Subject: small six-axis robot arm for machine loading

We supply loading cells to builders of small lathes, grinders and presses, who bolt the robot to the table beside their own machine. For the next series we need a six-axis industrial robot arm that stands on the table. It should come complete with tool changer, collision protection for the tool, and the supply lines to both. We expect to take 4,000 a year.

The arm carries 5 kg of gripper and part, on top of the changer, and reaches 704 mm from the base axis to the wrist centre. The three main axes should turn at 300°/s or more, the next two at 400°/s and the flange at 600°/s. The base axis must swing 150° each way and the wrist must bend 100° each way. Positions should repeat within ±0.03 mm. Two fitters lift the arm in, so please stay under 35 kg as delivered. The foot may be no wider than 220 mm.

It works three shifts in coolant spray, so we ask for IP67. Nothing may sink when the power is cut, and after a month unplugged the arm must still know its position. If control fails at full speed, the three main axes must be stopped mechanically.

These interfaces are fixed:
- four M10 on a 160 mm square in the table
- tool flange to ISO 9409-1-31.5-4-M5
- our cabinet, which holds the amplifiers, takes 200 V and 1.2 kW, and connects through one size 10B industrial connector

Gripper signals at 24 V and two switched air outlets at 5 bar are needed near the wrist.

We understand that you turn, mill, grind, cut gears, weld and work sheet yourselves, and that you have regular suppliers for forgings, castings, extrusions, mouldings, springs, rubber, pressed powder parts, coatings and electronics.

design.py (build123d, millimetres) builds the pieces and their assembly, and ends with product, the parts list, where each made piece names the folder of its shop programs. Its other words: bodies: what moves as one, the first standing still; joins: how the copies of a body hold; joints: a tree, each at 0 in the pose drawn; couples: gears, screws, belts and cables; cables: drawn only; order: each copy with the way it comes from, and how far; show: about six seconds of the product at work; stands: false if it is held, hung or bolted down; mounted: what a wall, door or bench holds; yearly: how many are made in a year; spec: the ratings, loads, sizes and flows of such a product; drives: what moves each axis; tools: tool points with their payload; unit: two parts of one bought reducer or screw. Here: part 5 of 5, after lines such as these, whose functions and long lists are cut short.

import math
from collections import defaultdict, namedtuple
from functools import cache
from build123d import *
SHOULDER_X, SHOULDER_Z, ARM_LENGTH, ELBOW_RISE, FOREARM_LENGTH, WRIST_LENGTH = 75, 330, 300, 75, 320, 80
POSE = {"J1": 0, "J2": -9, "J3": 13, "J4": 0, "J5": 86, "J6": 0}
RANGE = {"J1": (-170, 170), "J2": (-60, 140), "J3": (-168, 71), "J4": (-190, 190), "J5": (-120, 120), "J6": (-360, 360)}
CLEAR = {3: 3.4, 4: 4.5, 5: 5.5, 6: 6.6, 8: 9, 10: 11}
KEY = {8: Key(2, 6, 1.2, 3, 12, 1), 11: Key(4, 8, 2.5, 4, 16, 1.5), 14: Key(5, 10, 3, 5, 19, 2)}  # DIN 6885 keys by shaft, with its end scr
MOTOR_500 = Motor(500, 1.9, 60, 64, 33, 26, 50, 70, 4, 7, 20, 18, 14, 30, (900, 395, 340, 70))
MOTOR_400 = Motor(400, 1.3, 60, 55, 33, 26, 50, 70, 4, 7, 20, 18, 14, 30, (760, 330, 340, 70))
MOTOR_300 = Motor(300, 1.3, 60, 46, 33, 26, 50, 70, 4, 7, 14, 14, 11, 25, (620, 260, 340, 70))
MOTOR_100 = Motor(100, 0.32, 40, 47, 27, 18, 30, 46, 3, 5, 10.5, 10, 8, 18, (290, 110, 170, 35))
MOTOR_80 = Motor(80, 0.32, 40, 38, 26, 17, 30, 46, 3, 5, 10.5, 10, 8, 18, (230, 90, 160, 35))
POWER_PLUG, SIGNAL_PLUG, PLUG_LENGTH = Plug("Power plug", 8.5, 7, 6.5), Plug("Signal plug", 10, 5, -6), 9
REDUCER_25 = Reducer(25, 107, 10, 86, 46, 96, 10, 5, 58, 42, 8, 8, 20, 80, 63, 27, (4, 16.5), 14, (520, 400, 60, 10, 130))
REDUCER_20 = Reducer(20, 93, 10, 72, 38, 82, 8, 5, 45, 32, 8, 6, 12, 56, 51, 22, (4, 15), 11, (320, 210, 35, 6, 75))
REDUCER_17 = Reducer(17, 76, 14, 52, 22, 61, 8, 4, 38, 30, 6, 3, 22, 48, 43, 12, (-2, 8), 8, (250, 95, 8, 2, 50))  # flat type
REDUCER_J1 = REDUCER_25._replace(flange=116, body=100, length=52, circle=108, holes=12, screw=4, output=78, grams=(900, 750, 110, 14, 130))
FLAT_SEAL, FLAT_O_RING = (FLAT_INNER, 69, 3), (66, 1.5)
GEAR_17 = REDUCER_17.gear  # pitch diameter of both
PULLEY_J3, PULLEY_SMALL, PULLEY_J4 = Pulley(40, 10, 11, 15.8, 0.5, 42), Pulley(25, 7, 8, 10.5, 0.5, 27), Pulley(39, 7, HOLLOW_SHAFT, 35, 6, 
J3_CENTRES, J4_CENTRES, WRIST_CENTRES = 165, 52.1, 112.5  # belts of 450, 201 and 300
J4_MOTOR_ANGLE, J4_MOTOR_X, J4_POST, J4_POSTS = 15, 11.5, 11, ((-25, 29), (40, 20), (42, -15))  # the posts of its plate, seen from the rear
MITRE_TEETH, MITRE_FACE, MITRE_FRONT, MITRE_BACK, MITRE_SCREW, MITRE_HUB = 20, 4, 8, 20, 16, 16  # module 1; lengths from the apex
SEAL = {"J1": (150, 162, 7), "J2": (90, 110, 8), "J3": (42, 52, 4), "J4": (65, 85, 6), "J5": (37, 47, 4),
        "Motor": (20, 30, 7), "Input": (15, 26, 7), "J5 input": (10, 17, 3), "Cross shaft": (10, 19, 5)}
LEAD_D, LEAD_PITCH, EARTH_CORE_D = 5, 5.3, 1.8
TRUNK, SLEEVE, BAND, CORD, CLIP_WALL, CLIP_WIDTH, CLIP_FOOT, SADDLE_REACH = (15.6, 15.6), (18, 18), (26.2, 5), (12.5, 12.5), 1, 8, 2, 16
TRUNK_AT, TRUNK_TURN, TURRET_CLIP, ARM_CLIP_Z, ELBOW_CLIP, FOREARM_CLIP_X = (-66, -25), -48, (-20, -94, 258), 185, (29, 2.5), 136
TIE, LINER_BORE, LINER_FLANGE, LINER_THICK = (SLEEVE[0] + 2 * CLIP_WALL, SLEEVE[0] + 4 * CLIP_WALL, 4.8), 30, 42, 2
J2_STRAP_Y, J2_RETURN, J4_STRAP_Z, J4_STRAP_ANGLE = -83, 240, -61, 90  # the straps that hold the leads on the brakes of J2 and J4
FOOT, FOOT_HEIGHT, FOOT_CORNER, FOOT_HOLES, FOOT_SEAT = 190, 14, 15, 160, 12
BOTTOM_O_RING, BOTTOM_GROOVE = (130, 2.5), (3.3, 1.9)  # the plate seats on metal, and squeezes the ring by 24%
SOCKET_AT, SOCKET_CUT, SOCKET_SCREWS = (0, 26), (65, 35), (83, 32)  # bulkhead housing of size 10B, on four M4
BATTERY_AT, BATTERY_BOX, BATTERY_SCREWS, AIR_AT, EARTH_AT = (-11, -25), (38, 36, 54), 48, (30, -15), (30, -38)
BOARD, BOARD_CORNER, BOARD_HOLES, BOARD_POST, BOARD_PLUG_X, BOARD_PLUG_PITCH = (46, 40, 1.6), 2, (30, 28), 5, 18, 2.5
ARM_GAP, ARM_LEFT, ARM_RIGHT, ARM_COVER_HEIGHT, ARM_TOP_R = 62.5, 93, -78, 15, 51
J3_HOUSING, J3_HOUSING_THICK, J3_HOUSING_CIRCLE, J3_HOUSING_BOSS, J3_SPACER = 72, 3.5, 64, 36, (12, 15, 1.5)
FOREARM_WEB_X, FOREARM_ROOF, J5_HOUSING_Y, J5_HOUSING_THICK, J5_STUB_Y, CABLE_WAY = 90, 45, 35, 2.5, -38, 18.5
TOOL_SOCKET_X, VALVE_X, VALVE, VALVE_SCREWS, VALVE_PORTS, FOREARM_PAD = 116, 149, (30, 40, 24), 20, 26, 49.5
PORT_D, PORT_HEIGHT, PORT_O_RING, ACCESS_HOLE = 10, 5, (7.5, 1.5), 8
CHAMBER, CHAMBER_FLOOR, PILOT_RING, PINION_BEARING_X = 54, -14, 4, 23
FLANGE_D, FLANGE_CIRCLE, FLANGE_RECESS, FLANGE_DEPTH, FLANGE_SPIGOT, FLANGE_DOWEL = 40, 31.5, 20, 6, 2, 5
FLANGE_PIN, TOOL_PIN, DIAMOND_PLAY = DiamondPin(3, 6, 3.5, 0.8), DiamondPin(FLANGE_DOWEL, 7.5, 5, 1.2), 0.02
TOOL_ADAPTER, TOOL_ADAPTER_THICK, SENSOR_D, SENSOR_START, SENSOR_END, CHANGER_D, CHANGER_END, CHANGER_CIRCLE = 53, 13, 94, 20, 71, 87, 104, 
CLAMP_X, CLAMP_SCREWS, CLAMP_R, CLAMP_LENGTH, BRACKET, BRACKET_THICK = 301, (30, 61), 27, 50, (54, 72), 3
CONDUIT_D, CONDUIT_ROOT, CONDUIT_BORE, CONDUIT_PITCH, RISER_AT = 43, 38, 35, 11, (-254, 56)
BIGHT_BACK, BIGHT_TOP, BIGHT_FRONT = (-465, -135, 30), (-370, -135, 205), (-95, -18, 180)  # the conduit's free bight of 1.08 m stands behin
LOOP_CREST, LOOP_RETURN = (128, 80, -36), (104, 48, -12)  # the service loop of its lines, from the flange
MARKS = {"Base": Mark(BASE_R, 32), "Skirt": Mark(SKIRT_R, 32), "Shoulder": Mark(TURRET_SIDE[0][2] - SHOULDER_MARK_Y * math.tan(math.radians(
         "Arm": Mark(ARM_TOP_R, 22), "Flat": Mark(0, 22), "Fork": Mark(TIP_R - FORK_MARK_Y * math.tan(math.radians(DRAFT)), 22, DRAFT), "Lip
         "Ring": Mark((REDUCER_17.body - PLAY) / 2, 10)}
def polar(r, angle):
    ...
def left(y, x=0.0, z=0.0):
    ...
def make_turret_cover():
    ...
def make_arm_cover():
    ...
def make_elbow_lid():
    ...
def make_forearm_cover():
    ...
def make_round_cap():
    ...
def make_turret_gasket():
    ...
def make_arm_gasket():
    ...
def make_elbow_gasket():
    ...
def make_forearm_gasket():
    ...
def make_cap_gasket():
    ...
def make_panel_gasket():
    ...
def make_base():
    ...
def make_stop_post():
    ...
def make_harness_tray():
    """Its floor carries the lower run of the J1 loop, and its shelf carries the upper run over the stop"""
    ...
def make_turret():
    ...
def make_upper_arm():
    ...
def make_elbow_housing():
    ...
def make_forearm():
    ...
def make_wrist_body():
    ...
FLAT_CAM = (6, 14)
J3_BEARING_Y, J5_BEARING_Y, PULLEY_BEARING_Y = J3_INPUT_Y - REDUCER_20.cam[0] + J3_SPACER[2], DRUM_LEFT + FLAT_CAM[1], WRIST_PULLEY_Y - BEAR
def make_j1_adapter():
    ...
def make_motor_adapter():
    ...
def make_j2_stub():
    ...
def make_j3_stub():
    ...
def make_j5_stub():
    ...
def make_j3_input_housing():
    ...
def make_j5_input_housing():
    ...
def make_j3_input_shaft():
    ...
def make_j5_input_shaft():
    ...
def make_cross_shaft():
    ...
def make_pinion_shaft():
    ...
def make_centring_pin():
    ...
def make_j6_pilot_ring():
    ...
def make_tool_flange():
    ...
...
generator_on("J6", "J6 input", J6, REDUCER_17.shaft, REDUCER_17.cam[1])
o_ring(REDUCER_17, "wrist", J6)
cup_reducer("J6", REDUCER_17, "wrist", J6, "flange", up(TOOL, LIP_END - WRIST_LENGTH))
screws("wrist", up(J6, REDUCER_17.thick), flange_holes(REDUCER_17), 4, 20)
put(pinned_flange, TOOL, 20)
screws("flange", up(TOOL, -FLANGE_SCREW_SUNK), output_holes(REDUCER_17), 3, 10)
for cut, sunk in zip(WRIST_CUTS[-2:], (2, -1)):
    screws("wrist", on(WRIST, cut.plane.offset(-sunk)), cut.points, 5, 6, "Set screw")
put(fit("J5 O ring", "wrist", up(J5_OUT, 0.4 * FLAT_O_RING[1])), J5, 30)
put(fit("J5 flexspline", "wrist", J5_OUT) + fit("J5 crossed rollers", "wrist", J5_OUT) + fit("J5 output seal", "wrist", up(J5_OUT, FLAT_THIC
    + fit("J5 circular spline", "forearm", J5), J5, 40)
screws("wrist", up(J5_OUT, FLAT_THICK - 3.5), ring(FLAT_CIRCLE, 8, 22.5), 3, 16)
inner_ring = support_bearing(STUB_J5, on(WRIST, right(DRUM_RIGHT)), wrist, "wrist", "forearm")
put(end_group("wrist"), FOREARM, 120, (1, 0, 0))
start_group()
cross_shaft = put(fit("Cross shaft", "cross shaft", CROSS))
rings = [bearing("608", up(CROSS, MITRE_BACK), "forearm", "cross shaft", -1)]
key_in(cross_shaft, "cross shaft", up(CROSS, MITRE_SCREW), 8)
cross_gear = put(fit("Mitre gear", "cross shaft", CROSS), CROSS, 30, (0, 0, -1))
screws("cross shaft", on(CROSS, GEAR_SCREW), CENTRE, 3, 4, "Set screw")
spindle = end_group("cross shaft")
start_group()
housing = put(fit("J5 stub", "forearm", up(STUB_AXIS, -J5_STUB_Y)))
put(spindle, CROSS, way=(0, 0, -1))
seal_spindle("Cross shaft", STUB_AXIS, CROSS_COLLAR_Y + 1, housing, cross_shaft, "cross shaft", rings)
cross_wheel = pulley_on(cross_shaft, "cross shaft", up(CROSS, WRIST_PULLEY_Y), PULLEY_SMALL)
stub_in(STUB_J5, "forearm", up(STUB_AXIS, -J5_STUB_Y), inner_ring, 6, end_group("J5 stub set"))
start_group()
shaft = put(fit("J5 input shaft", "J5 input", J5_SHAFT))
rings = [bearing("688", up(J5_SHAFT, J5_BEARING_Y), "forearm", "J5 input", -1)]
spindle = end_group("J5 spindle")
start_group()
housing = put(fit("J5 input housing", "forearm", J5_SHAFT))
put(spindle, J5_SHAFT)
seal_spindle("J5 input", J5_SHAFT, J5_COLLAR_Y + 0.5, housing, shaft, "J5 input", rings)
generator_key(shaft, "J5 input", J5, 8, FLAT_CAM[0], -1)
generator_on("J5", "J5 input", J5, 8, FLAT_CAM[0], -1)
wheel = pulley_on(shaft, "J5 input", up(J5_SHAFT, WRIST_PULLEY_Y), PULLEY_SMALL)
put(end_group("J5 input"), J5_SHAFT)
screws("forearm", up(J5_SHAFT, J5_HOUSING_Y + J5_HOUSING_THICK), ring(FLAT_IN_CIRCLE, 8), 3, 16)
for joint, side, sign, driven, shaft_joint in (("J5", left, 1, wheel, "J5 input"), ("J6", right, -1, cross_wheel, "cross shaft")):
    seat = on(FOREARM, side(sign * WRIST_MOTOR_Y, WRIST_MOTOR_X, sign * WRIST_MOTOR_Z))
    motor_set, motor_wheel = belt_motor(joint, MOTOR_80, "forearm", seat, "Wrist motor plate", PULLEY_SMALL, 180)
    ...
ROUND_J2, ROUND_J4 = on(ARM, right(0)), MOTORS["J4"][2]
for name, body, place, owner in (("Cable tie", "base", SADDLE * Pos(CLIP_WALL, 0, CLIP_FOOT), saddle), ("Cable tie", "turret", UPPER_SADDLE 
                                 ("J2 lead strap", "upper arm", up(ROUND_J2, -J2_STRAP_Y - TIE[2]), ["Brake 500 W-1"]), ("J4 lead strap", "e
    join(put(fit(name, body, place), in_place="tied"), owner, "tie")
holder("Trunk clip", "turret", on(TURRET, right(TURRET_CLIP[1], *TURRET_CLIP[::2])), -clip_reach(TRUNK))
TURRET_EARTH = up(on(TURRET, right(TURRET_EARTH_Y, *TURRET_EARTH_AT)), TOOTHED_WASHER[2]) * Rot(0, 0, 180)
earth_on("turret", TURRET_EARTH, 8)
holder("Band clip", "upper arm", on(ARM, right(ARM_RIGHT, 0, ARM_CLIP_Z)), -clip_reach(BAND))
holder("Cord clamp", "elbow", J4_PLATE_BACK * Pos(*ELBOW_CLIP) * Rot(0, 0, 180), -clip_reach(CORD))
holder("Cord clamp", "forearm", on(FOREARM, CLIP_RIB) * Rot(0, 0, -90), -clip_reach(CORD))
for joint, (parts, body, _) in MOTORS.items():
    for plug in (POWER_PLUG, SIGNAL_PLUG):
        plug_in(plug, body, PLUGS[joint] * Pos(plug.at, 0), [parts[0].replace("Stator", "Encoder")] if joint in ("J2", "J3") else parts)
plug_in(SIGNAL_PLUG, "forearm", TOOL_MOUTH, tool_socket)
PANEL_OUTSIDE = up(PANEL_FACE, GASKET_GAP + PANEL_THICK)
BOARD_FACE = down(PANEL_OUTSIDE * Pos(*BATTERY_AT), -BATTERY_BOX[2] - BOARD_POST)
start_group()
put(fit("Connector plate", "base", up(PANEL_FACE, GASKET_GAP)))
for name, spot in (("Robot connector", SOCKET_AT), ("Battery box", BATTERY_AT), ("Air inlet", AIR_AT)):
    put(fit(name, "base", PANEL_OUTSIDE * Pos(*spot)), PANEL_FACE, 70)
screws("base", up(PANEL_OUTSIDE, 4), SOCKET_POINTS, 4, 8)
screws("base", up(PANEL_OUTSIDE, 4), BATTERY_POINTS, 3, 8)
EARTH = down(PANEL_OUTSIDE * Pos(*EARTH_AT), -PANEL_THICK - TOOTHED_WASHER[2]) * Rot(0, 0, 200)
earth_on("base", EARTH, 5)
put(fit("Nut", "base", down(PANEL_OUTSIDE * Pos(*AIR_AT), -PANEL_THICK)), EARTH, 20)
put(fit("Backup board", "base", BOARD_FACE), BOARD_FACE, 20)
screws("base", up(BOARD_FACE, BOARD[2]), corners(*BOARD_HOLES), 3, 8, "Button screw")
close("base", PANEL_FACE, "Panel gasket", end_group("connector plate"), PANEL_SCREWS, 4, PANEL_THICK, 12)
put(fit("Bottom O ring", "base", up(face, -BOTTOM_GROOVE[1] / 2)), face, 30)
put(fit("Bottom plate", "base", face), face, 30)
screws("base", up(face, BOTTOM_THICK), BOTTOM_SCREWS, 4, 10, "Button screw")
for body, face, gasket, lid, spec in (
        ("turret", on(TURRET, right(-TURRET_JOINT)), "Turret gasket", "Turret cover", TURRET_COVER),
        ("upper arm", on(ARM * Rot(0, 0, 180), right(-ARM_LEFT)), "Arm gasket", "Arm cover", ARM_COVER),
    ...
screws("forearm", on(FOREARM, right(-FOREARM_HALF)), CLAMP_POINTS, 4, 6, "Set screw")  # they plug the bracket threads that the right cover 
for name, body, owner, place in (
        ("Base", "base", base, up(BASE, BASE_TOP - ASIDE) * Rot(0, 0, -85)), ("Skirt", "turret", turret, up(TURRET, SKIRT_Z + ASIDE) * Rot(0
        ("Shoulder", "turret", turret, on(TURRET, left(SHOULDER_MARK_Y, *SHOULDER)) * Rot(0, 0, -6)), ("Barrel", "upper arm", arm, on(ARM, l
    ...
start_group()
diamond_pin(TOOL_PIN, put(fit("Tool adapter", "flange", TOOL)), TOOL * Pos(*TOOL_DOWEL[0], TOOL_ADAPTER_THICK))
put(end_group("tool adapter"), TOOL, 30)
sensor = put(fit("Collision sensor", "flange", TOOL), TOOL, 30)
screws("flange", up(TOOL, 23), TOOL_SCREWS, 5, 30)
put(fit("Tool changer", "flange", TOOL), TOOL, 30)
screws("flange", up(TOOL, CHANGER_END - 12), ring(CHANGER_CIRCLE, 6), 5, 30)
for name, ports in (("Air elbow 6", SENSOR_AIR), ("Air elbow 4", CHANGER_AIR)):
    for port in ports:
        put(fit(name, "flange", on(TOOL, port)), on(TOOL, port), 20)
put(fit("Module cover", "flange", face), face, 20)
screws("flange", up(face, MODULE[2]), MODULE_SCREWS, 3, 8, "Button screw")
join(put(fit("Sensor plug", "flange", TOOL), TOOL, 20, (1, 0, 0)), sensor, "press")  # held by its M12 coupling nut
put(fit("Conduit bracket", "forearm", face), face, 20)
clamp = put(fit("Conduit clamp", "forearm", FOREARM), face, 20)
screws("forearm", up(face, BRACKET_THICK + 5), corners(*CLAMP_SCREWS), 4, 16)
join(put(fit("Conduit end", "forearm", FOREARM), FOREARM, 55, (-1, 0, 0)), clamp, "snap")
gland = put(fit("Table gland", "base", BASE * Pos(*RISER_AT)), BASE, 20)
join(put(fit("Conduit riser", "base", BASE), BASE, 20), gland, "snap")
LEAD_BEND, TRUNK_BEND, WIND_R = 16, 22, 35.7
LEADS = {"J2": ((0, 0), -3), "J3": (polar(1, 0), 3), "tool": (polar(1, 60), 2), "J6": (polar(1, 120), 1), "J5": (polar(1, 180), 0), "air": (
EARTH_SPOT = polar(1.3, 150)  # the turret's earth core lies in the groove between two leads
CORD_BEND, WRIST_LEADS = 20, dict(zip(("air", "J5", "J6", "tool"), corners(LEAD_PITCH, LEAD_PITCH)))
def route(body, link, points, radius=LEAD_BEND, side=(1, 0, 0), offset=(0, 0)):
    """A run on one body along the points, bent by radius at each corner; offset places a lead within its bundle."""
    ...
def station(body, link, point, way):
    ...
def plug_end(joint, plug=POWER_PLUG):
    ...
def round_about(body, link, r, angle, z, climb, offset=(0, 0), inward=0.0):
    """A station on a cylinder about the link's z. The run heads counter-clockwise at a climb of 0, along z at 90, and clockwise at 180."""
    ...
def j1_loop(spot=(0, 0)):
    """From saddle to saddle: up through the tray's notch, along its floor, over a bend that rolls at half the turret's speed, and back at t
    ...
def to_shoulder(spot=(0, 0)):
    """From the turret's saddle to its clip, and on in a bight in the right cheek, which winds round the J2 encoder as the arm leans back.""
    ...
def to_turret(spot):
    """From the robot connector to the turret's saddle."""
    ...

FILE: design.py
def harness(name):
    """From the robot connector to the lead's end."""
    spot, lane = LEADS[name]
    way = to_turret(spot) + to_shoulder(spot)
    # Under the strap on the J2 brake, which turns with the arm and holds the leads off the stub's liner
    r, angle, strap = on_brake(MOTOR_500), lane_angle(lane), (-J2_STRAP_Y, -J2_STRAP_Y - TIE[2])
    turn = math.degrees(LEAD_BEND / r)
    way += [round_about("upper arm", ROUND_J2, WIND_R - lane / 2 - 2, angle - turn, strap[0] + LEAD_BEND + 2 - lane / 2, 0, inward=10), *(round_about("upper arm", ROUND_J2, r, angle, z, -90) for z in strap)]
    if name == "J2":  # it turns on the brake, and comes back under the strap
        way += [round_about("upper arm", ROUND_J2, r + 0.3, a, strap[1] - LEAD_BEND, 0) for a in (angle + turn, J2_RETURN - turn)]
        return way + [round_about("upper arm", ROUND_J2, r, J2_RETURN, strap[1] + 2, 90)] + plug_end(name)
    x, z = (lane - 0.5) * LEAD_PITCH, (MOTOR_500.frame + LEAD_PITCH) / 2
    over_stator = [(x, -54, z), (x, -36, z)]
    if name == "J3":
        return way + route("upper arm", ARM, [*over_stator, (x, -36, 70), (26, -58, 98), (26, -58, 112)]) + plug_end(name)
    # Up the neck and the right cheek, and through the J3 stub
    u, y = lane * LEAD_PITCH, ARM_RIGHT - CLIP_WALL - BAND[1] / 2
    way += route("upper arm", ARM, [*over_stator, (x, -36, 100), (u, y, 150), (u, y, ARM_LENGTH - 3), (u, y + LEAD_BEND, ARM_LENGTH - 3)])
    if name == "J4":  # back along its motor, under the strap on the brake, and round to the plug
        r = on_brake(MOTOR_100)
        along = [round_about("elbow", ROUND_J4, r + lift, J4_STRAP_ANGLE, J4_STRAP_Z + z, -90) for lift, z in ((2.8, 19), (0, TIE[2]), (0, 0))]
        back = [round_about("elbow", ROUND_J4, r + 2, 34, J4_STRAP_Z - LEAD_BEND, 180), round_about("elbow", ROUND_J4, r + 7, -15, J4_STRAP_Z, 90)]
        return way + [station("elbow", ELBOW, (u - 5, -42, 15), (-0.3, 0.3, 1))] + along + back + plug_end(name)
    return way + route("elbow", ELBOW, [(u - 3, -42, 18), (u - 3, -42, 35)]) + wrist_harness(name)


def wrist_harness(name):
    """A slack bight under the lid and the run through the tube share the twist of J4, over 310 mm from clip to clip."""
    y, z = WRIST_LEADS[name]
    x, side, past = J4_MOTOR_X - CLIP_WALL - CORD[1] / 2, -ELBOW_CLIP[0], FOREARM_CLIP_X + CLIP_WIDTH / 2
    way = route("elbow", ELBOW, [(x, side, ELBOW_RISE - 2), (x, side, 104), (-4, 41, 100), (-40, 41, ELBOW_RISE), (-40, 0, ELBOW_RISE), (-16, 0, ELBOW_RISE)],
                CORD_BEND, offset=(-z / LEAD_PITCH, y / LEAD_PITCH))
    start, turn = (past - CLIP_WIDTH, y, z), past + LEAD_BEND
    if name == "air":
        return way + route("forearm", FOREARM, [start, (turn, y, z), (turn, 7, FOREARM_ROOF - VALVE[2])])
    if name == "tool":
        return way + route("forearm", FOREARM, [start, (turn, y, z), (turn, 36, z), (TOOL_SOCKET_X, 36, z), (TOOL_SOCKET_X, 0, z), (TOOL_SOCKET_X, 0, FOREARM_PAD - 12 - PLUG_LENGTH)])
    beside = station("forearm", PLUGS[name], (POWER_PLUG.at, -LEAD_BEND, PLUG_LENGTH + LEAD_BEND), (0, 1, 0))
    return way + route("forearm", FOREARM, [start, (past, y, z)]) + [beside] + plug_end(name)


def motor_lead(joint, way):
    return cable(LEAD_D, "black rubber", way), cable(3, "black rubber", way[-2:-1] + plug_end(joint, SIGNAL_PLUG))


def hose_end(port):
    return station("flange", on(TOOL, port), (ELBOW_FITTING_REACH, 0, ELBOW_FITTING_HEIGHT), (-1, 0, 0))


def service_loop(y, z, at_crest=(0, 0, 0), at_return=(0, 0, 0)):
    """Out of a hole in the star plate, and forward round a loop that lets J5 and J6 turn."""
    return [station("forearm", FOREARM, (STAR_X, CONDUIT_Y + y, z), (1, 0, 0)), station("wrist", TOOL, Vector(LOOP_CREST) + at_crest, (-0.2, -0.2, 1)),
            station("wrist", TOOL, Vector(LOOP_RETURN) + at_return, (-0.8, -1, 0))]


def cable(d, finish, through):
    return {"d": d, "finish": finish, "through": through}


INSERT = up(PANEL_OUTSIDE * Pos(*SOCKET_AT), -14)
CONDUIT_TIP, RISER_TIP = (Vector(run[2]) - Vector(run[1]) for run in (CONDUIT_RUN, CONDUIT_RISER))
POLES = (("red plastic", BOARD_PLUG_PITCH / 2), ("black plastic", -BOARD_PLUG_PITCH / 2))
STAR_X = CLAMP_X + CLAMP_LENGTH / 2 + 12
CABLES = [
    *motor_lead("J1", [station("base", INSERT, (8, 0, 0), (0, 0, -1)), *route("base", BASE, [(-58, -32, 74), (-36, -38, 60), (-POWER_PLUG.at, -34, 58), (-POWER_PLUG.at, -34, 77)]), *plug_end("J1")]),
    *(lead for joint in ("J2", "J3", "J4", "J5", "J6") for lead in motor_lead(joint, harness(joint))),
    cable(LEAD_D, "black rubber", harness("tool")),
    cable(4, "blue plastic", [station("base", PANEL_OUTSIDE, (*AIR_AT, -14), (0, 0, -1)), *harness("air")[2:]]),
    cable(SLEEVE[0], "white plastic", j1_loop() + to_shoulder()[:4]),  # the sleeve
    # Backup supply, both poles: battery box to board, and board to the connector's 6 V contacts. The first plug has two ways; the second has three, with the middle one empty.
    *(cable(1.5, colour, [station("base", BOARD_FACE, (-BATTERY_BOX[0] / 2, y, -12), (-1, 0, 0)), station("base", BOARD_FACE, (-31, y, 2), (0, 0, 1)),
                          station("base", BOARD_FACE, (-25, y, 15), (1, 0, 0)), station("base", BOARD_FACE, (-BOARD_PLUG_X, y, BOARD[2]), (0, 0, -1))]) for colour, y in POLES),

    *(cable(1.5, colour, [station("base", BOARD_FACE, (BOARD_PLUG_X, 2 * y, BOARD[2]), (0, 0, 1)), station("base", BOARD_FACE, (BOARD_PLUG_X + y, -18, 15), (0, -1, 0)),
                          station("base", INSERT, (6 + y, -12, 0), (0, 0, 1))]) for colour, y in POLES),
    # The earth wires of turret and connector plate, and the two valves' lead from the tool socket's outputs
    cable(EARTH_CORE_D, "green plastic", to_turret(EARTH_SPOT) + to_shoulder(EARTH_SPOT)[:4] + [station("turret", TURRET_EARTH, (0, LUG_LENGTH, 2.1), (0, -1, 0))]),
    cable(2.5, "green plastic", [station("base", EARTH, (0, LUG_LENGTH, 2.1), (0, 1, 0.3)), station("base", PANEL_OUTSIDE, (38, -8, -30), (0, 1, -0.5)), station("base", INSERT, (22, -12, 0), (0, 0, 1))]),
    cable(4, "black rubber", [station("forearm", FOREARM, (TOOL_SOCKET_X + 2, -5, FOREARM_PAD - 12), (0, 0, -1)), station("forearm", FOREARM, (VALVE_X - VALVE[0] / 2 + 1, -10, FOREARM_ROOF - 20), (1, 0, 0))]),
    # The conduit's bight, and its four lines to the tool
    cable(CONDUIT_D - 2, "black plastic", [station("base", BASE, CONDUIT_RISER[2], RISER_TIP.normalized()), station("elbow", ELBOW, BIGHT_BACK, (-0.1, -0.1, 1)), station("elbow", ELBOW, BIGHT_TOP, (1, 0, 0.5)),
                                           station("elbow", ELBOW, BIGHT_FRONT, (1, 0.7, -0.2)), station("forearm", FOREARM, CONDUIT_RUN[2], -CONDUIT_TIP.normalized())]),
    cable(4, "black rubber", [*service_loop(-12, 0), station("flange", TOOL, (SENSOR_PLUG_R, 0, SENSOR_PORT_Z - 26), (0, 0, 1))]),
    cable(6, "#9a9a8c plastic", [*service_loop(12, 0, (16, 0, 2), (4, -18, 8)), hose_end(SENSOR_AIR[0])]),
    *(cable(4, "black rubber", [*service_loop(0, z, (z / 4, z / 2, 0), (-5, 4, z / 3)), station("flange", TOOL, (*polar(54, -15), z / 3 - 9), (-0.4, -1, 0.3)),
                                station("flange", TOOL, (*polar(56, z / 2 - 70), SENSOR_START + 10), (-0.7, -0.2, 1)), hose_end(port)]) for port, z in zip(CHANGER_AIR, (-12, 12)))]

# ---------------------------------------------------------------- the assembly

if __name__ == "__main__":
    def copies(name, piece):
        return [place * piece for place in PLACES[name]]

    assembly = Compound(children=[
        *copies("Base", make_base()),  # Base
        *copies("Turret", make_turret()),  # Turret
        *copies("Upper arm", make_upper_arm()),  # Upper arm
        *copies("Elbow housing", make_elbow_housing()),  # Elbow housing
        *copies("Forearm", make_forearm()),  # Forearm
        *copies("Wrist body", make_wrist_body()),  # Wrist body
        *copies("Turret cover", make_turret_cover()),  # Turret cover
        *copies("Arm cover", make_arm_cover()),  # Arm cover
        *copies("Elbow lid", make_elbow_lid()),  # Elbow lid
        *copies("Forearm cover", make_forearm_cover()),  # Forearm cover
        *copies("Round cap", make_round_cap()),  # Round cap
        *copies("Turret gasket", make_turret_gasket()),  # Turret gasket
        *copies("Arm gasket", make_arm_gasket()),  # Arm gasket
        *copies("Elbow gasket", make_elbow_gasket()),  # Elbow gasket
        *copies("Forearm gasket", make_forearm_gasket()),  # Forearm gasket
        *copies("Cap gasket", make_cap_gasket()),  # Cap gasket
        *copies("Panel gasket", make_panel_gasket()),  # Panel gasket
        *copies("J1 adapter", make_j1_adapter()),  # J1 adapter
        *copies("Motor adapter", make_motor_adapter()),  # Motor adapter
        *copies("J3 input housing", make_j3_input_housing()),  # J3 input housing
        *copies("J5 input housing", make_j5_input_housing()),  # J5 input housing
        *copies("J6 pilot ring", make_j6_pilot_ring()),  # J6 pilot ring
        *copies("Conduit bracket", make_conduit_bracket()),  # Conduit bracket
        *copies("Tool adapter", make_tool_adapter()),  # Tool adapter
        *copies("J2 stub", make_j2_stub()),  # J2 stub
        *copies("J3 stub", make_j3_stub()),  # J3 stub
        *copies("J5 stub", make_j5_stub()),  # J5 stub
        *copies("Tool flange", make_tool_flange()),  # Tool flange
        *copies("J3 input shaft", make_j3_input_shaft()),  # J3 input shaft
        *copies("J5 input shaft", make_j5_input_shaft()),  # J5 input shaft
        *copies("Cross shaft", make_cross_shaft()),  # Cross shaft
        *copies("Pinion shaft", make_pinion_shaft()),  # Pinion shaft
        *copies("Centring pin", make_centring_pin()),  # Centring pin
        *copies("Large clamp ring", make_large_clamp_ring()),  # Large clamp ring
        *copies("Small clamp ring", make_small_clamp_ring()),  # Small clamp ring
        *copies("J3 pulley", make_j3_pulley()),  # J3 pulley
        *copies("Small pulley", make_small_pulley()),  # Small pulley
        *copies("J4 pulley", make_j4_pulley()),  # J4 pulley
        *copies("J3 motor plate", make_j3_motor_plate()),  # J3 motor plate
        *copies("J4 motor plate", make_j4_motor_plate()),  # J4 motor plate
        *copies("Wrist motor plate", make_wrist_motor_plate()),  # Wrist motor plate
        *copies("Connector plate", make_connector_plate()),  # Connector plate
        *copies("Bottom plate", make_bottom_plate()),  # Bottom plate
        *copies("Large belt guide", make_large_belt_guide()),  # Large belt guide
        *copies("Small belt guide", make_small_belt_guide()),  # Small belt guide
        *copies("Cable tube", make_cable_tube()),  # Cable tube
        *copies("Harness tray", make_harness_tray()),  # Harness tray
        *copies("J2 liner", make_j2_liner()),  # J2 liner
        *copies("Stop post", make_stop_post()),  # Stop post
        *copies("Backup board", make_backup_board()),  # Backup board
        *copies("Stator 500 W", make_motor_stator(MOTOR_500)),  # Stator 500 W
        *copies("Rotor 500 W", make_motor_rotor(MOTOR_500)),  # Rotor 500 W
        *copies("Brake 500 W", make_motor_brake(MOTOR_500)),  # Brake 500 W
        *copies("Encoder 500 W", make_motor_encoder(MOTOR_500)),  # Encoder 500 W
        *copies("Stator 400 W", make_motor_stator(MOTOR_400)),  # Stator 400 W
        *copies("Rotor 400 W", make_motor_rotor(MOTOR_400)),  # Rotor 400 W
        *copies("Brake 400 W", make_motor_brake(MOTOR_400)),  # Brake 400 W
        *copies("Encoder 400 W", make_motor_encoder(MOTOR_400)),  # Encoder 400 W
        *copies("Stator 300 W", make_motor_stator(MOTOR_300)),  # Stator 300 W
        *copies("Rotor 300 W", make_motor_rotor(MOTOR_300)),  # Rotor 300 W
        *copies("Brake 300 W", make_motor_brake(MOTOR_300)),  # Brake 300 W
        *copies("Encoder 300 W", make_motor_encoder(MOTOR_300)),  # Encoder 300 W
        *copies("Stator 100 W", make_motor_stator(MOTOR_100)),  # Stator 100 W
        *copies("Rotor 100 W", make_motor_rotor(MOTOR_100)),  # Rotor 100 W
        *copies("Brake 100 W", make_motor_brake(MOTOR_100)),  # Brake 100 W
        *copies("Encoder 100 W", make_motor_encoder(MOTOR_100)),  # Encoder 100 W
        *copies("Stator 80 W", make_motor_stator(MOTOR_80)),  # Stator 80 W
        *copies("Rotor 80 W", make_motor_rotor(MOTOR_80)),  # Rotor 80 W
        *copies("Brake 80 W", make_motor_brake(MOTOR_80)),  # Brake 80 W
        *copies("Encoder 80 W", make_motor_encoder(MOTOR_80)),  # Encoder 80 W
        *copies("J1 circular spline", make_circular_spline(REDUCER_J1)),  # J1 circular spline
        *copies("J1 flexspline", make_flexspline(REDUCER_J1)),  # J1 flexspline
        *copies("J1 crossed rollers", make_crossed_rollers(*raceway(REDUCER_J1))),  # J1 crossed rollers
        *copies("J1 output seal", make_lip_seal(*output_seal(REDUCER_J1)[0])),  # J1 output seal
        *copies("J1 wave generator", make_wave_generator(REDUCER_J1.gear, REDUCER_J1.cam, REDUCER_J1.shaft)),  # J1 wave generator
        *copies("J2 circular spline", make_circular_spline(REDUCER_25)),  # J2 circular spline
        *copies("J2 flexspline", make_flexspline(REDUCER_25)),  # J2 flexspline
        *copies("J2 crossed rollers", make_crossed_rollers(*raceway(REDUCER_25))),  # J2 crossed rollers
        *copies("J2 output seal", make_lip_seal(*output_seal(REDUCER_25)[0])),  # J2 output seal
        *copies("J2 wave generator", make_wave_generator(REDUCER_25.gear, REDUCER_25.cam, REDUCER_25.shaft)),  # J2 wave generator
        *copies("J3 circular spline", make_circular_spline(REDUCER_20)),  # J3 circular spline
        *copies("J3 flexspline", make_flexspline(REDUCER_20)),  # J3 flexspline
        *copies("J3 crossed rollers", make_crossed_rollers(*raceway(REDUCER_20))),  # J3 crossed rollers
        *copies("J3 output seal", make_lip_seal(*output_seal(REDUCER_20)[0])),  # J3 output seal
        *copies("J3 wave generator", make_wave_generator(REDUCER_20.gear, REDUCER_20.cam, REDUCER_20.shaft)),  # J3 wave generator
        *copies("J6 circular spline", make_circular_spline(REDUCER_17)),  # J6 circular spline
        *copies("J6 flexspline", make_flexspline(REDUCER_17)),  # J6 flexspline
        *copies("J6 crossed rollers", make_crossed_rollers(*raceway(REDUCER_17))),  # J6 crossed rollers
        *copies("J6 output seal", make_lip_seal(*output_seal(REDUCER_17)[0])),  # J6 output seal
        *copies("J6 wave generator", make_wave_generator(REDUCER_17.gear, REDUCER_17.cam, REDUCER_17.shaft)),  # J6 wave generator
        *copies("J4 flexspline", make_hollow_housing()),  # J4 flexspline
        *copies("J4 circular spline", make_hollow_output()),  # J4 circular spline
        *copies("J4 crossed rollers", make_crossed_rollers(*HOLLOW_RACE)),  # J4 crossed rollers
        *copies("J4 wave generator", make_hollow_generator()),  # J4 wave generator
        *copies("J5 flexspline", make_flat_ring()),  # J5 flexspline
        *copies("J5 circular spline", make_flat_spline()),  # J5 circular spline
        *copies("J5 crossed rollers", make_crossed_rollers(*FLAT_RACE)),  # J5 crossed rollers
        *copies("J5 wave generator", make_wave_generator(GEAR_17, FLAT_CAM, 8, hub=0.5)),  # J5 wave generator
        *copies("J5 output seal", make_lip_seal(*FLAT_SEAL)),  # J5 output seal
        *copies("Bearing 6817 inner ring", make_bearing_ring("6817", outer=False)),  # Bearing 6817 inner ring
        *copies("Bearing 6817 outer ring", make_bearing_ring("6817", outer=True)),  # Bearing 6817 outer ring
        *copies("Bearing 6808 inner ring", make_bearing_ring("6808", outer=False)),  # Bearing 6808 inner ring
        *copies("Bearing 6808 outer ring", make_bearing_ring("6808", outer=True)),  # Bearing 6808 outer ring
        *copies("Bearing 6807 inner ring", make_bearing_ring("6807", outer=False)),  # Bearing 6807 inner ring
        *copies("Bearing 6807 outer ring", make_bearing_ring("6807", outer=True)),  # Bearing 6807 outer ring
        *copies("Bearing 6001 inner ring", make_bearing_ring("6001", outer=False)),  # Bearing 6001 inner ring
        *copies("Bearing 6001 outer ring", make_bearing_ring("6001", outer=True)),  # Bearing 6001 outer ring
        *copies("Bearing 6901 inner ring", make_bearing_ring("6901", outer=False)),  # Bearing 6901 inner ring
        *copies("Bearing 6901 outer ring", make_bearing_ring("6901", outer=True)),  # Bearing 6901 outer ring
        *copies("Bearing 608 inner ring", make_bearing_ring("608", outer=False)),  # Bearing 608 inner ring
        *copies("Bearing 608 outer ring", make_bearing_ring("608", outer=True)),  # Bearing 608 outer ring
        *copies("Bearing 698 inner ring", make_bearing_ring("698", outer=False)),  # Bearing 698 inner ring
        *copies("Bearing 698 outer ring", make_bearing_ring("698", outer=True)),  # Bearing 698 outer ring
        *copies("Bearing 688 inner ring", make_bearing_ring("688", outer=False)),  # Bearing 688 inner ring
        *copies("Bearing 688 outer ring", make_bearing_ring("688", outer=True)),  # Bearing 688 outer ring
        *copies("J1 lip seal", make_lip_seal(*SEAL["J1"])),  # J1 lip seal
        *copies("J2 lip seal", make_lip_seal(*SEAL["J2"])),  # J2 lip seal
        *copies("J3 lip seal", make_lip_seal(*SEAL["J3"])),  # J3 lip seal
        *copies("J4 lip seal", make_lip_seal(*SEAL["J4"])),  # J4 lip seal
        *copies("J5 lip seal", make_lip_seal(*SEAL["J5"])),  # J5 lip seal
        *copies("Motor lip seal", make_lip_seal(*SEAL["Motor"])),  # Motor lip seal
        *copies("Input lip seal", make_lip_seal(*SEAL["Input"])),  # Input lip seal
        *copies("J5 input lip seal", make_lip_seal(*SEAL["J5 input"])),  # J5 input lip seal
        *copies("Cross shaft lip seal", make_lip_seal(*SEAL["Cross shaft"])),  # Cross shaft lip seal
        *copies("Wear ring", make_wear_ring()),  # Wear ring
        *copies("J5 O ring", make_o_ring(*FLAT_O_RING)),  # J5 O ring
        *copies("Port O ring", make_o_ring(*PORT_O_RING)),  # Port O ring
        *copies("Bottom O ring", make_o_ring(*BOTTOM_O_RING)),  # Bottom O ring
        *copies("O ring size 25", make_o_ring(*reducer_o_ring(REDUCER_25))),  # O ring size 25
        *copies("O ring size 20", make_o_ring(*reducer_o_ring(REDUCER_20))),  # O ring size 20
        *copies("O ring size 17", make_o_ring(*reducer_o_ring(REDUCER_17))),  # O ring size 17
        *copies("Key 2", make_key(8)),  # Key 2
        *copies("End washer 12", make_washer(CLEAR[3], KEY[8].washer, KEY[8].thick)),  # End washer 12
        *copies("Key 4", make_key(11)),  # Key 4
        *copies("End washer 16", make_washer(CLEAR[4], KEY[11].washer, KEY[11].thick)),  # End washer 16
        *copies("Key 5", make_key(14)),  # Key 5
        *copies("End washer 19", make_washer(CLEAR[5], KEY[14].washer, KEY[14].thick)),  # End washer 19
        *copies("Dowel 12", make_dowel(12, 16)),  # Dowel 12
        *copies("Dowel 5", make_diamond_pin(TOOL_PIN)),  # Dowel 5
        *copies("Dowel 3", make_diamond_pin(FLANGE_PIN)),  # Dowel 3
        *copies("J3 belt", make_belt(PULLEY_J3, PULLEY_J3, J3_CENTRES)),  # J3 belt
        *copies("J4 belt", make_belt(PULLEY_SMALL, PULLEY_J4, J4_CENTRES)),  # J4 belt
        *copies("Wrist belt", make_belt(PULLEY_SMALL, PULLEY_SMALL, WRIST_CENTRES)),  # Wrist belt
        *copies("Mitre gear", make_mitre_gear()),  # Mitre gear
        *copies("Trunk clamp", make_saddle()),  # Trunk clamp
        *copies("Cord clamp", make_p_clip(CORD)),  # Cord clamp
        *copies("Trunk clip", make_p_clip(TRUNK)),  # Trunk clip
        *copies("Band clip", make_p_clip(BAND)),  # Band clip
        *copies("Cable tie", make_washer(*TIE)),  # Cable tie
        *copies("J2 lead strap", make_strap(MOTOR_500, [lane_angle(lane) for lane in range(3, -4, -1)], [J2_RETURN])),  # J2 lead strap
        *copies("J4 lead strap", make_strap(MOTOR_100, [J4_STRAP_ANGLE])),  # J4 lead strap
        *copies("J3 spacer", make_washer(*J3_SPACER)),  # J3 spacer
        *copies("Stub liner", make_stub_liner()),  # Stub liner
        *copies("Access plug", make_access_plug()),  # Access plug
        *copies("Nut", make_nut()),  # Nut

        *copies("Power plug", make_plug(POWER_PLUG)),  # Power plug
        *copies("Signal plug", make_plug(SIGNAL_PLUG)),  # Signal plug
        *copies("Robot connector", make_robot_connector()),  # Robot connector
        *copies("Battery box", make_battery_box()),  # Battery box
        *copies("Earth lug", make_earth_lug()),  # Earth lug
        *copies("Lock washer", make_washer(*TOOTHED_WASHER)),  # Lock washer
        *copies("Air inlet", make_fitting(6, 14, 12, 18, 3.5)),  # Air inlet
        *copies("Air outlet", make_fitting(5, 4, 8, 7, 2.5)),  # Air outlet
        *copies("Silencer", make_fitting(5, 4, 8, 4, 2.5)),  # Silencer
        *copies("Air elbow 4", make_air_elbow(4)),  # Air elbow 4
        *copies("Air elbow 6", make_air_elbow(6)),  # Air elbow 6
        *copies("Tool socket", make_tool_socket()),  # Tool socket
        *copies("Valve block", make_valve_block()),  # Valve block
        *copies("Stop buffer", make_stop_buffer()),  # Stop buffer
        *copies("Stop pad", make_stop_pad()),  # Stop pad
        *copies("Base mark", make_zero_mark(MARKS["Base"])),  # Base mark
        *copies("Skirt mark", make_zero_mark(MARKS["Skirt"])),  # Skirt mark
        *copies("Shoulder mark", make_zero_mark(MARKS["Shoulder"])),  # Shoulder mark
        *copies("Barrel mark", make_zero_mark(MARKS["Barrel"])),  # Barrel mark
        *copies("Arm mark", make_zero_mark(MARKS["Arm"])),  # Arm mark
        *copies("Flat mark", make_zero_mark(MARKS["Flat"])),  # Flat mark
        *copies("Fork mark", make_zero_mark(MARKS["Fork"])),  # Fork mark
        *copies("Lip mark", make_zero_mark(MARKS["Lip"])),  # Lip mark
        *copies("Ring mark", make_zero_mark(MARKS["Ring"])),  # Ring mark
        *copies("Collision sensor", make_collision_sensor()),  # Collision sensor
        *copies("Sensor plug", make_sensor_plug()),  # Sensor plug
        *copies("Tool changer", make_tool_changer()),  # Tool changer
        *copies("Module cover", make_module_cover()),  # Module cover
        *copies("Conduit clamp", make_conduit_clamp()),  # Conduit clamp
        *copies("Conduit end", make_conduit(CONDUIT_RUN, 75)),  # Conduit end
        *copies("Conduit riser", make_conduit(CONDUIT_RISER, 400)),  # Conduit riser
        *copies("Table gland", make_table_gland()),  # Table gland
        *copies("Screw M4x16", make_screw(4, 16)),  # Screw M4x16
        *copies("Button screw M5x12", make_button_screw(5, 12)),  # Button screw M5x12
        *copies("Screw M5x30", make_screw(5, 30)),  # Screw M5x30
        *copies("Screw M4x8", make_screw(4, 8)),  # Screw M4x8
        *copies("Screw M8x25", make_screw(8, 25)),  # Screw M8x25
        *copies("Button screw M3x10", make_button_screw(3, 10)),  # Button screw M3x10
        *copies("Screw M3x10", make_screw(3, 10)),  # Screw M3x10
        *copies("Screw M6x20", make_screw(6, 20)),  # Screw M6x20
        *copies("Screw M6x25", make_screw(6, 25)),  # Screw M6x25
        *copies("Screw M4x30", make_screw(4, 30)),  # Screw M4x30
        *copies("Set screw M4x5", make_set_screw(4, 5)),  # Set screw M4x5
        *copies("Set screw M6x8", make_set_screw(6, 8)),  # Set screw M6x8
        *copies("Button screw M4x10", make_button_screw(4, 10)),  # Button screw M4x10
        *copies("Screw M3x8", make_screw(3, 8)),  # Screw M3x8
        *copies("Screw M5x16", make_screw(5, 16)),  # Screw M5x16
        *copies("Screw M4x12", make_screw(4, 12)),  # Screw M4x12
        *copies("Screw M4x10", make_screw(4, 10)),  # Screw M4x10
        *copies("Button screw M3x8", make_button_screw(3, 8)),  # Button screw M3x8
        *copies("Set screw M3x5", make_set_screw(3, 5)),  # Set screw M3x5
        *copies("Screw M4x25", make_screw(4, 25)),  # Screw M4x25
        *copies("Set screw M3x4", make_set_screw(3, 4)),  # Set screw M3x4
        *copies("Screw M4x20", make_screw(4, 20)),  # Screw M4x20
        *copies("Set screw M5x6", make_set_screw(5, 6)),  # Set screw M5x6
        *copies("Screw M3x16", make_screw(3, 16)),  # Screw M3x16
        *copies("Screw M3x6", make_screw(3, 6)),  # Screw M3x6
        *copies("Screw M4x5", make_screw(4, 5)),  # Screw M4x5
        *copies("Set screw M4x6", make_set_screw(4, 6)),  # Set screw M4x6
    ])


def hinge(name, parent, child, place):
    joint = {"name": name, "type": "hinge", "on": parent, "moves": child, "at": [round(v, 4) for v in place.position], "axis": toward(place)}
    return joint | ({"range": [limit - POSE[name] for limit in RANGE[name]]} if name in RANGE else {})


def reach(seconds, j1, j2, forearm_pitch, j4=0, j5=None, j6=0):
    angles = {"J1": j1, "J2": j2, "J3": forearm_pitch - j2, "J4": j4, "J5": 90 - forearm_pitch if j5 is None else j5, "J6": j6}
    return {"move": {name: angle - POSE[name] for name, angle in angles.items()}, "seconds": seconds}


product = {
    "name": "Six-axis industrial robot arm, 5 kg payload, 704 mm reach",
    "yearly": 4000,
    "pieces": PIECES,
    "bodies": dict(BODIES),
    "joins": JOINS,
    # The controller sets every range. Buffered stops back it on J1 to J3; after a crash they are renewed, that of J1 with its post.
    # The ranges are the bare arm's; with the conduit and its lines on, the user narrows J1 to 120 degrees each way, and J4 and J6 to 90
    "joints": [
        hinge("J1", "base", "turret", up(J1, raceway(REDUCER_J1)[1])),
        hinge("J2", "turret", "upper arm", on(ARM, left(0))),
        hinge("J3", "upper arm", "elbow", J3_SHAFT),
        hinge("J4", "elbow", "forearm", up(J4, HOLLOW_RACE[1])),
        hinge("J5", "forearm", "wrist", J5_SHAFT),
        hinge("J6", "wrist", "flange", up(J6, raceway(REDUCER_17)[1])),
        hinge("J3 input", "upper arm", "J3 input", up(J3_SHAFT, J3_BEARING_Y)),
        hinge("J4 input", "elbow", "J4 input", J4),
        hinge("J5 input", "forearm", "J5 input", up(J5_SHAFT, J5_BEARING_Y)),
        hinge("J6 input", "wrist", "J6 input", up(TOOL_AXIS, PINION_BEARING_X)),
        hinge("cross shaft", "wrist", "cross shaft", up(CROSS, MITRE_BACK)),
        *(hinge(f"{name} motor", body, f"{name} motor", place) for name, (_, body, place) in MOTORS.items())],
    "couples": [
        *({"follows": shaft_joint, "drive": name, "ratio": ratio, "between": [f"{name} wave generator-1", f"{name} {output}-1"], "unit": True}
          for name, shaft_joint, ratio, output in (("J1", "J1 motor", -80, "flexspline"), ("J2", "J2 motor", 100, "circular spline"), ("J3", "J3 input", -80, "flexspline"),
                                                   ("J4", "J4 input", 51, "circular spline"), ("J5", "J5 input", -80, "flexspline"), ("J6", "J6 input", -50, "flexspline"))),
        {"follows": "cross shaft", "drive": "J6 input", "ratio": -1, "between": cross_gear + pinion},
        # The J6 motor also turns once with each turn of J5; its couple names the cross shaft alone
        *COUPLES],
    # Rated: the motor's 1.27, 1.59, 0.95, 0.32, 0.25 and 0.25 N m x ratio x 0.7, within each reducer's limit for mean torque.
    # Peak: the amplifier's current limit, within the reducer's repeated peak. No motor passes 6000 rpm.
    # The speed of J1 is held down for its stop post, which still falls short, and that of J2 keeps its reducer at 5500 rpm.
    "drives": [{"joint": name, "by": MOTORS[name][0], "rated": rated, "peak": peak, "speed": speed, "brake": True} | ({"with": "J5"} if name == "J6" else {})
               for name, rated, peak, speed in (("J1", 71, 130, 300), ("J2", 111, 180, 330), ("J3", 53, 90, 400), ("J4", 17.5, 30, 450), ("J5", 14, 30, 450), ("J6", 8.5, 15, 720))],
    "tools": [{"on": "Tool flange-1", "at": [round(v, 2) for v in TOOL.position], "payload_kg": 5}],
    "cables": CABLES,
    "order": benches[0],
    "show": [reach(1.0, -30, 25, 25), reach(0.7, -30, 42, 48, j6=-60), reach(0.7, -30, 20, 20, j6=-60), reach(1.0, 35, 20, 20, j6=45), reach(0.7, 35, 42, 48, j6=45),
             reach(1.3, 10, -5, -15, j4=45, j5=-38), reach(1.1, 0, POSE["J2"], POSE["J2"] + POSE["J3"])],
    "stands": False,
    "mounted": base + gland,  # the user's four M10, and the gland's neck and nut under the table, are left off
    # IP67 also needs liquid gasket under the stubs, the fittings and the flanges that have no O-ring; it and the grease are left off
    "spec": {"grams": 28600, "volts": 200, "watts": 1200, "ip": 67, "mates": [["Tool flange-1", f"PCD {FLANGE_CIRCLE}"], ["Base-1", f"holes {FOOT_HOLES}"]]},
}
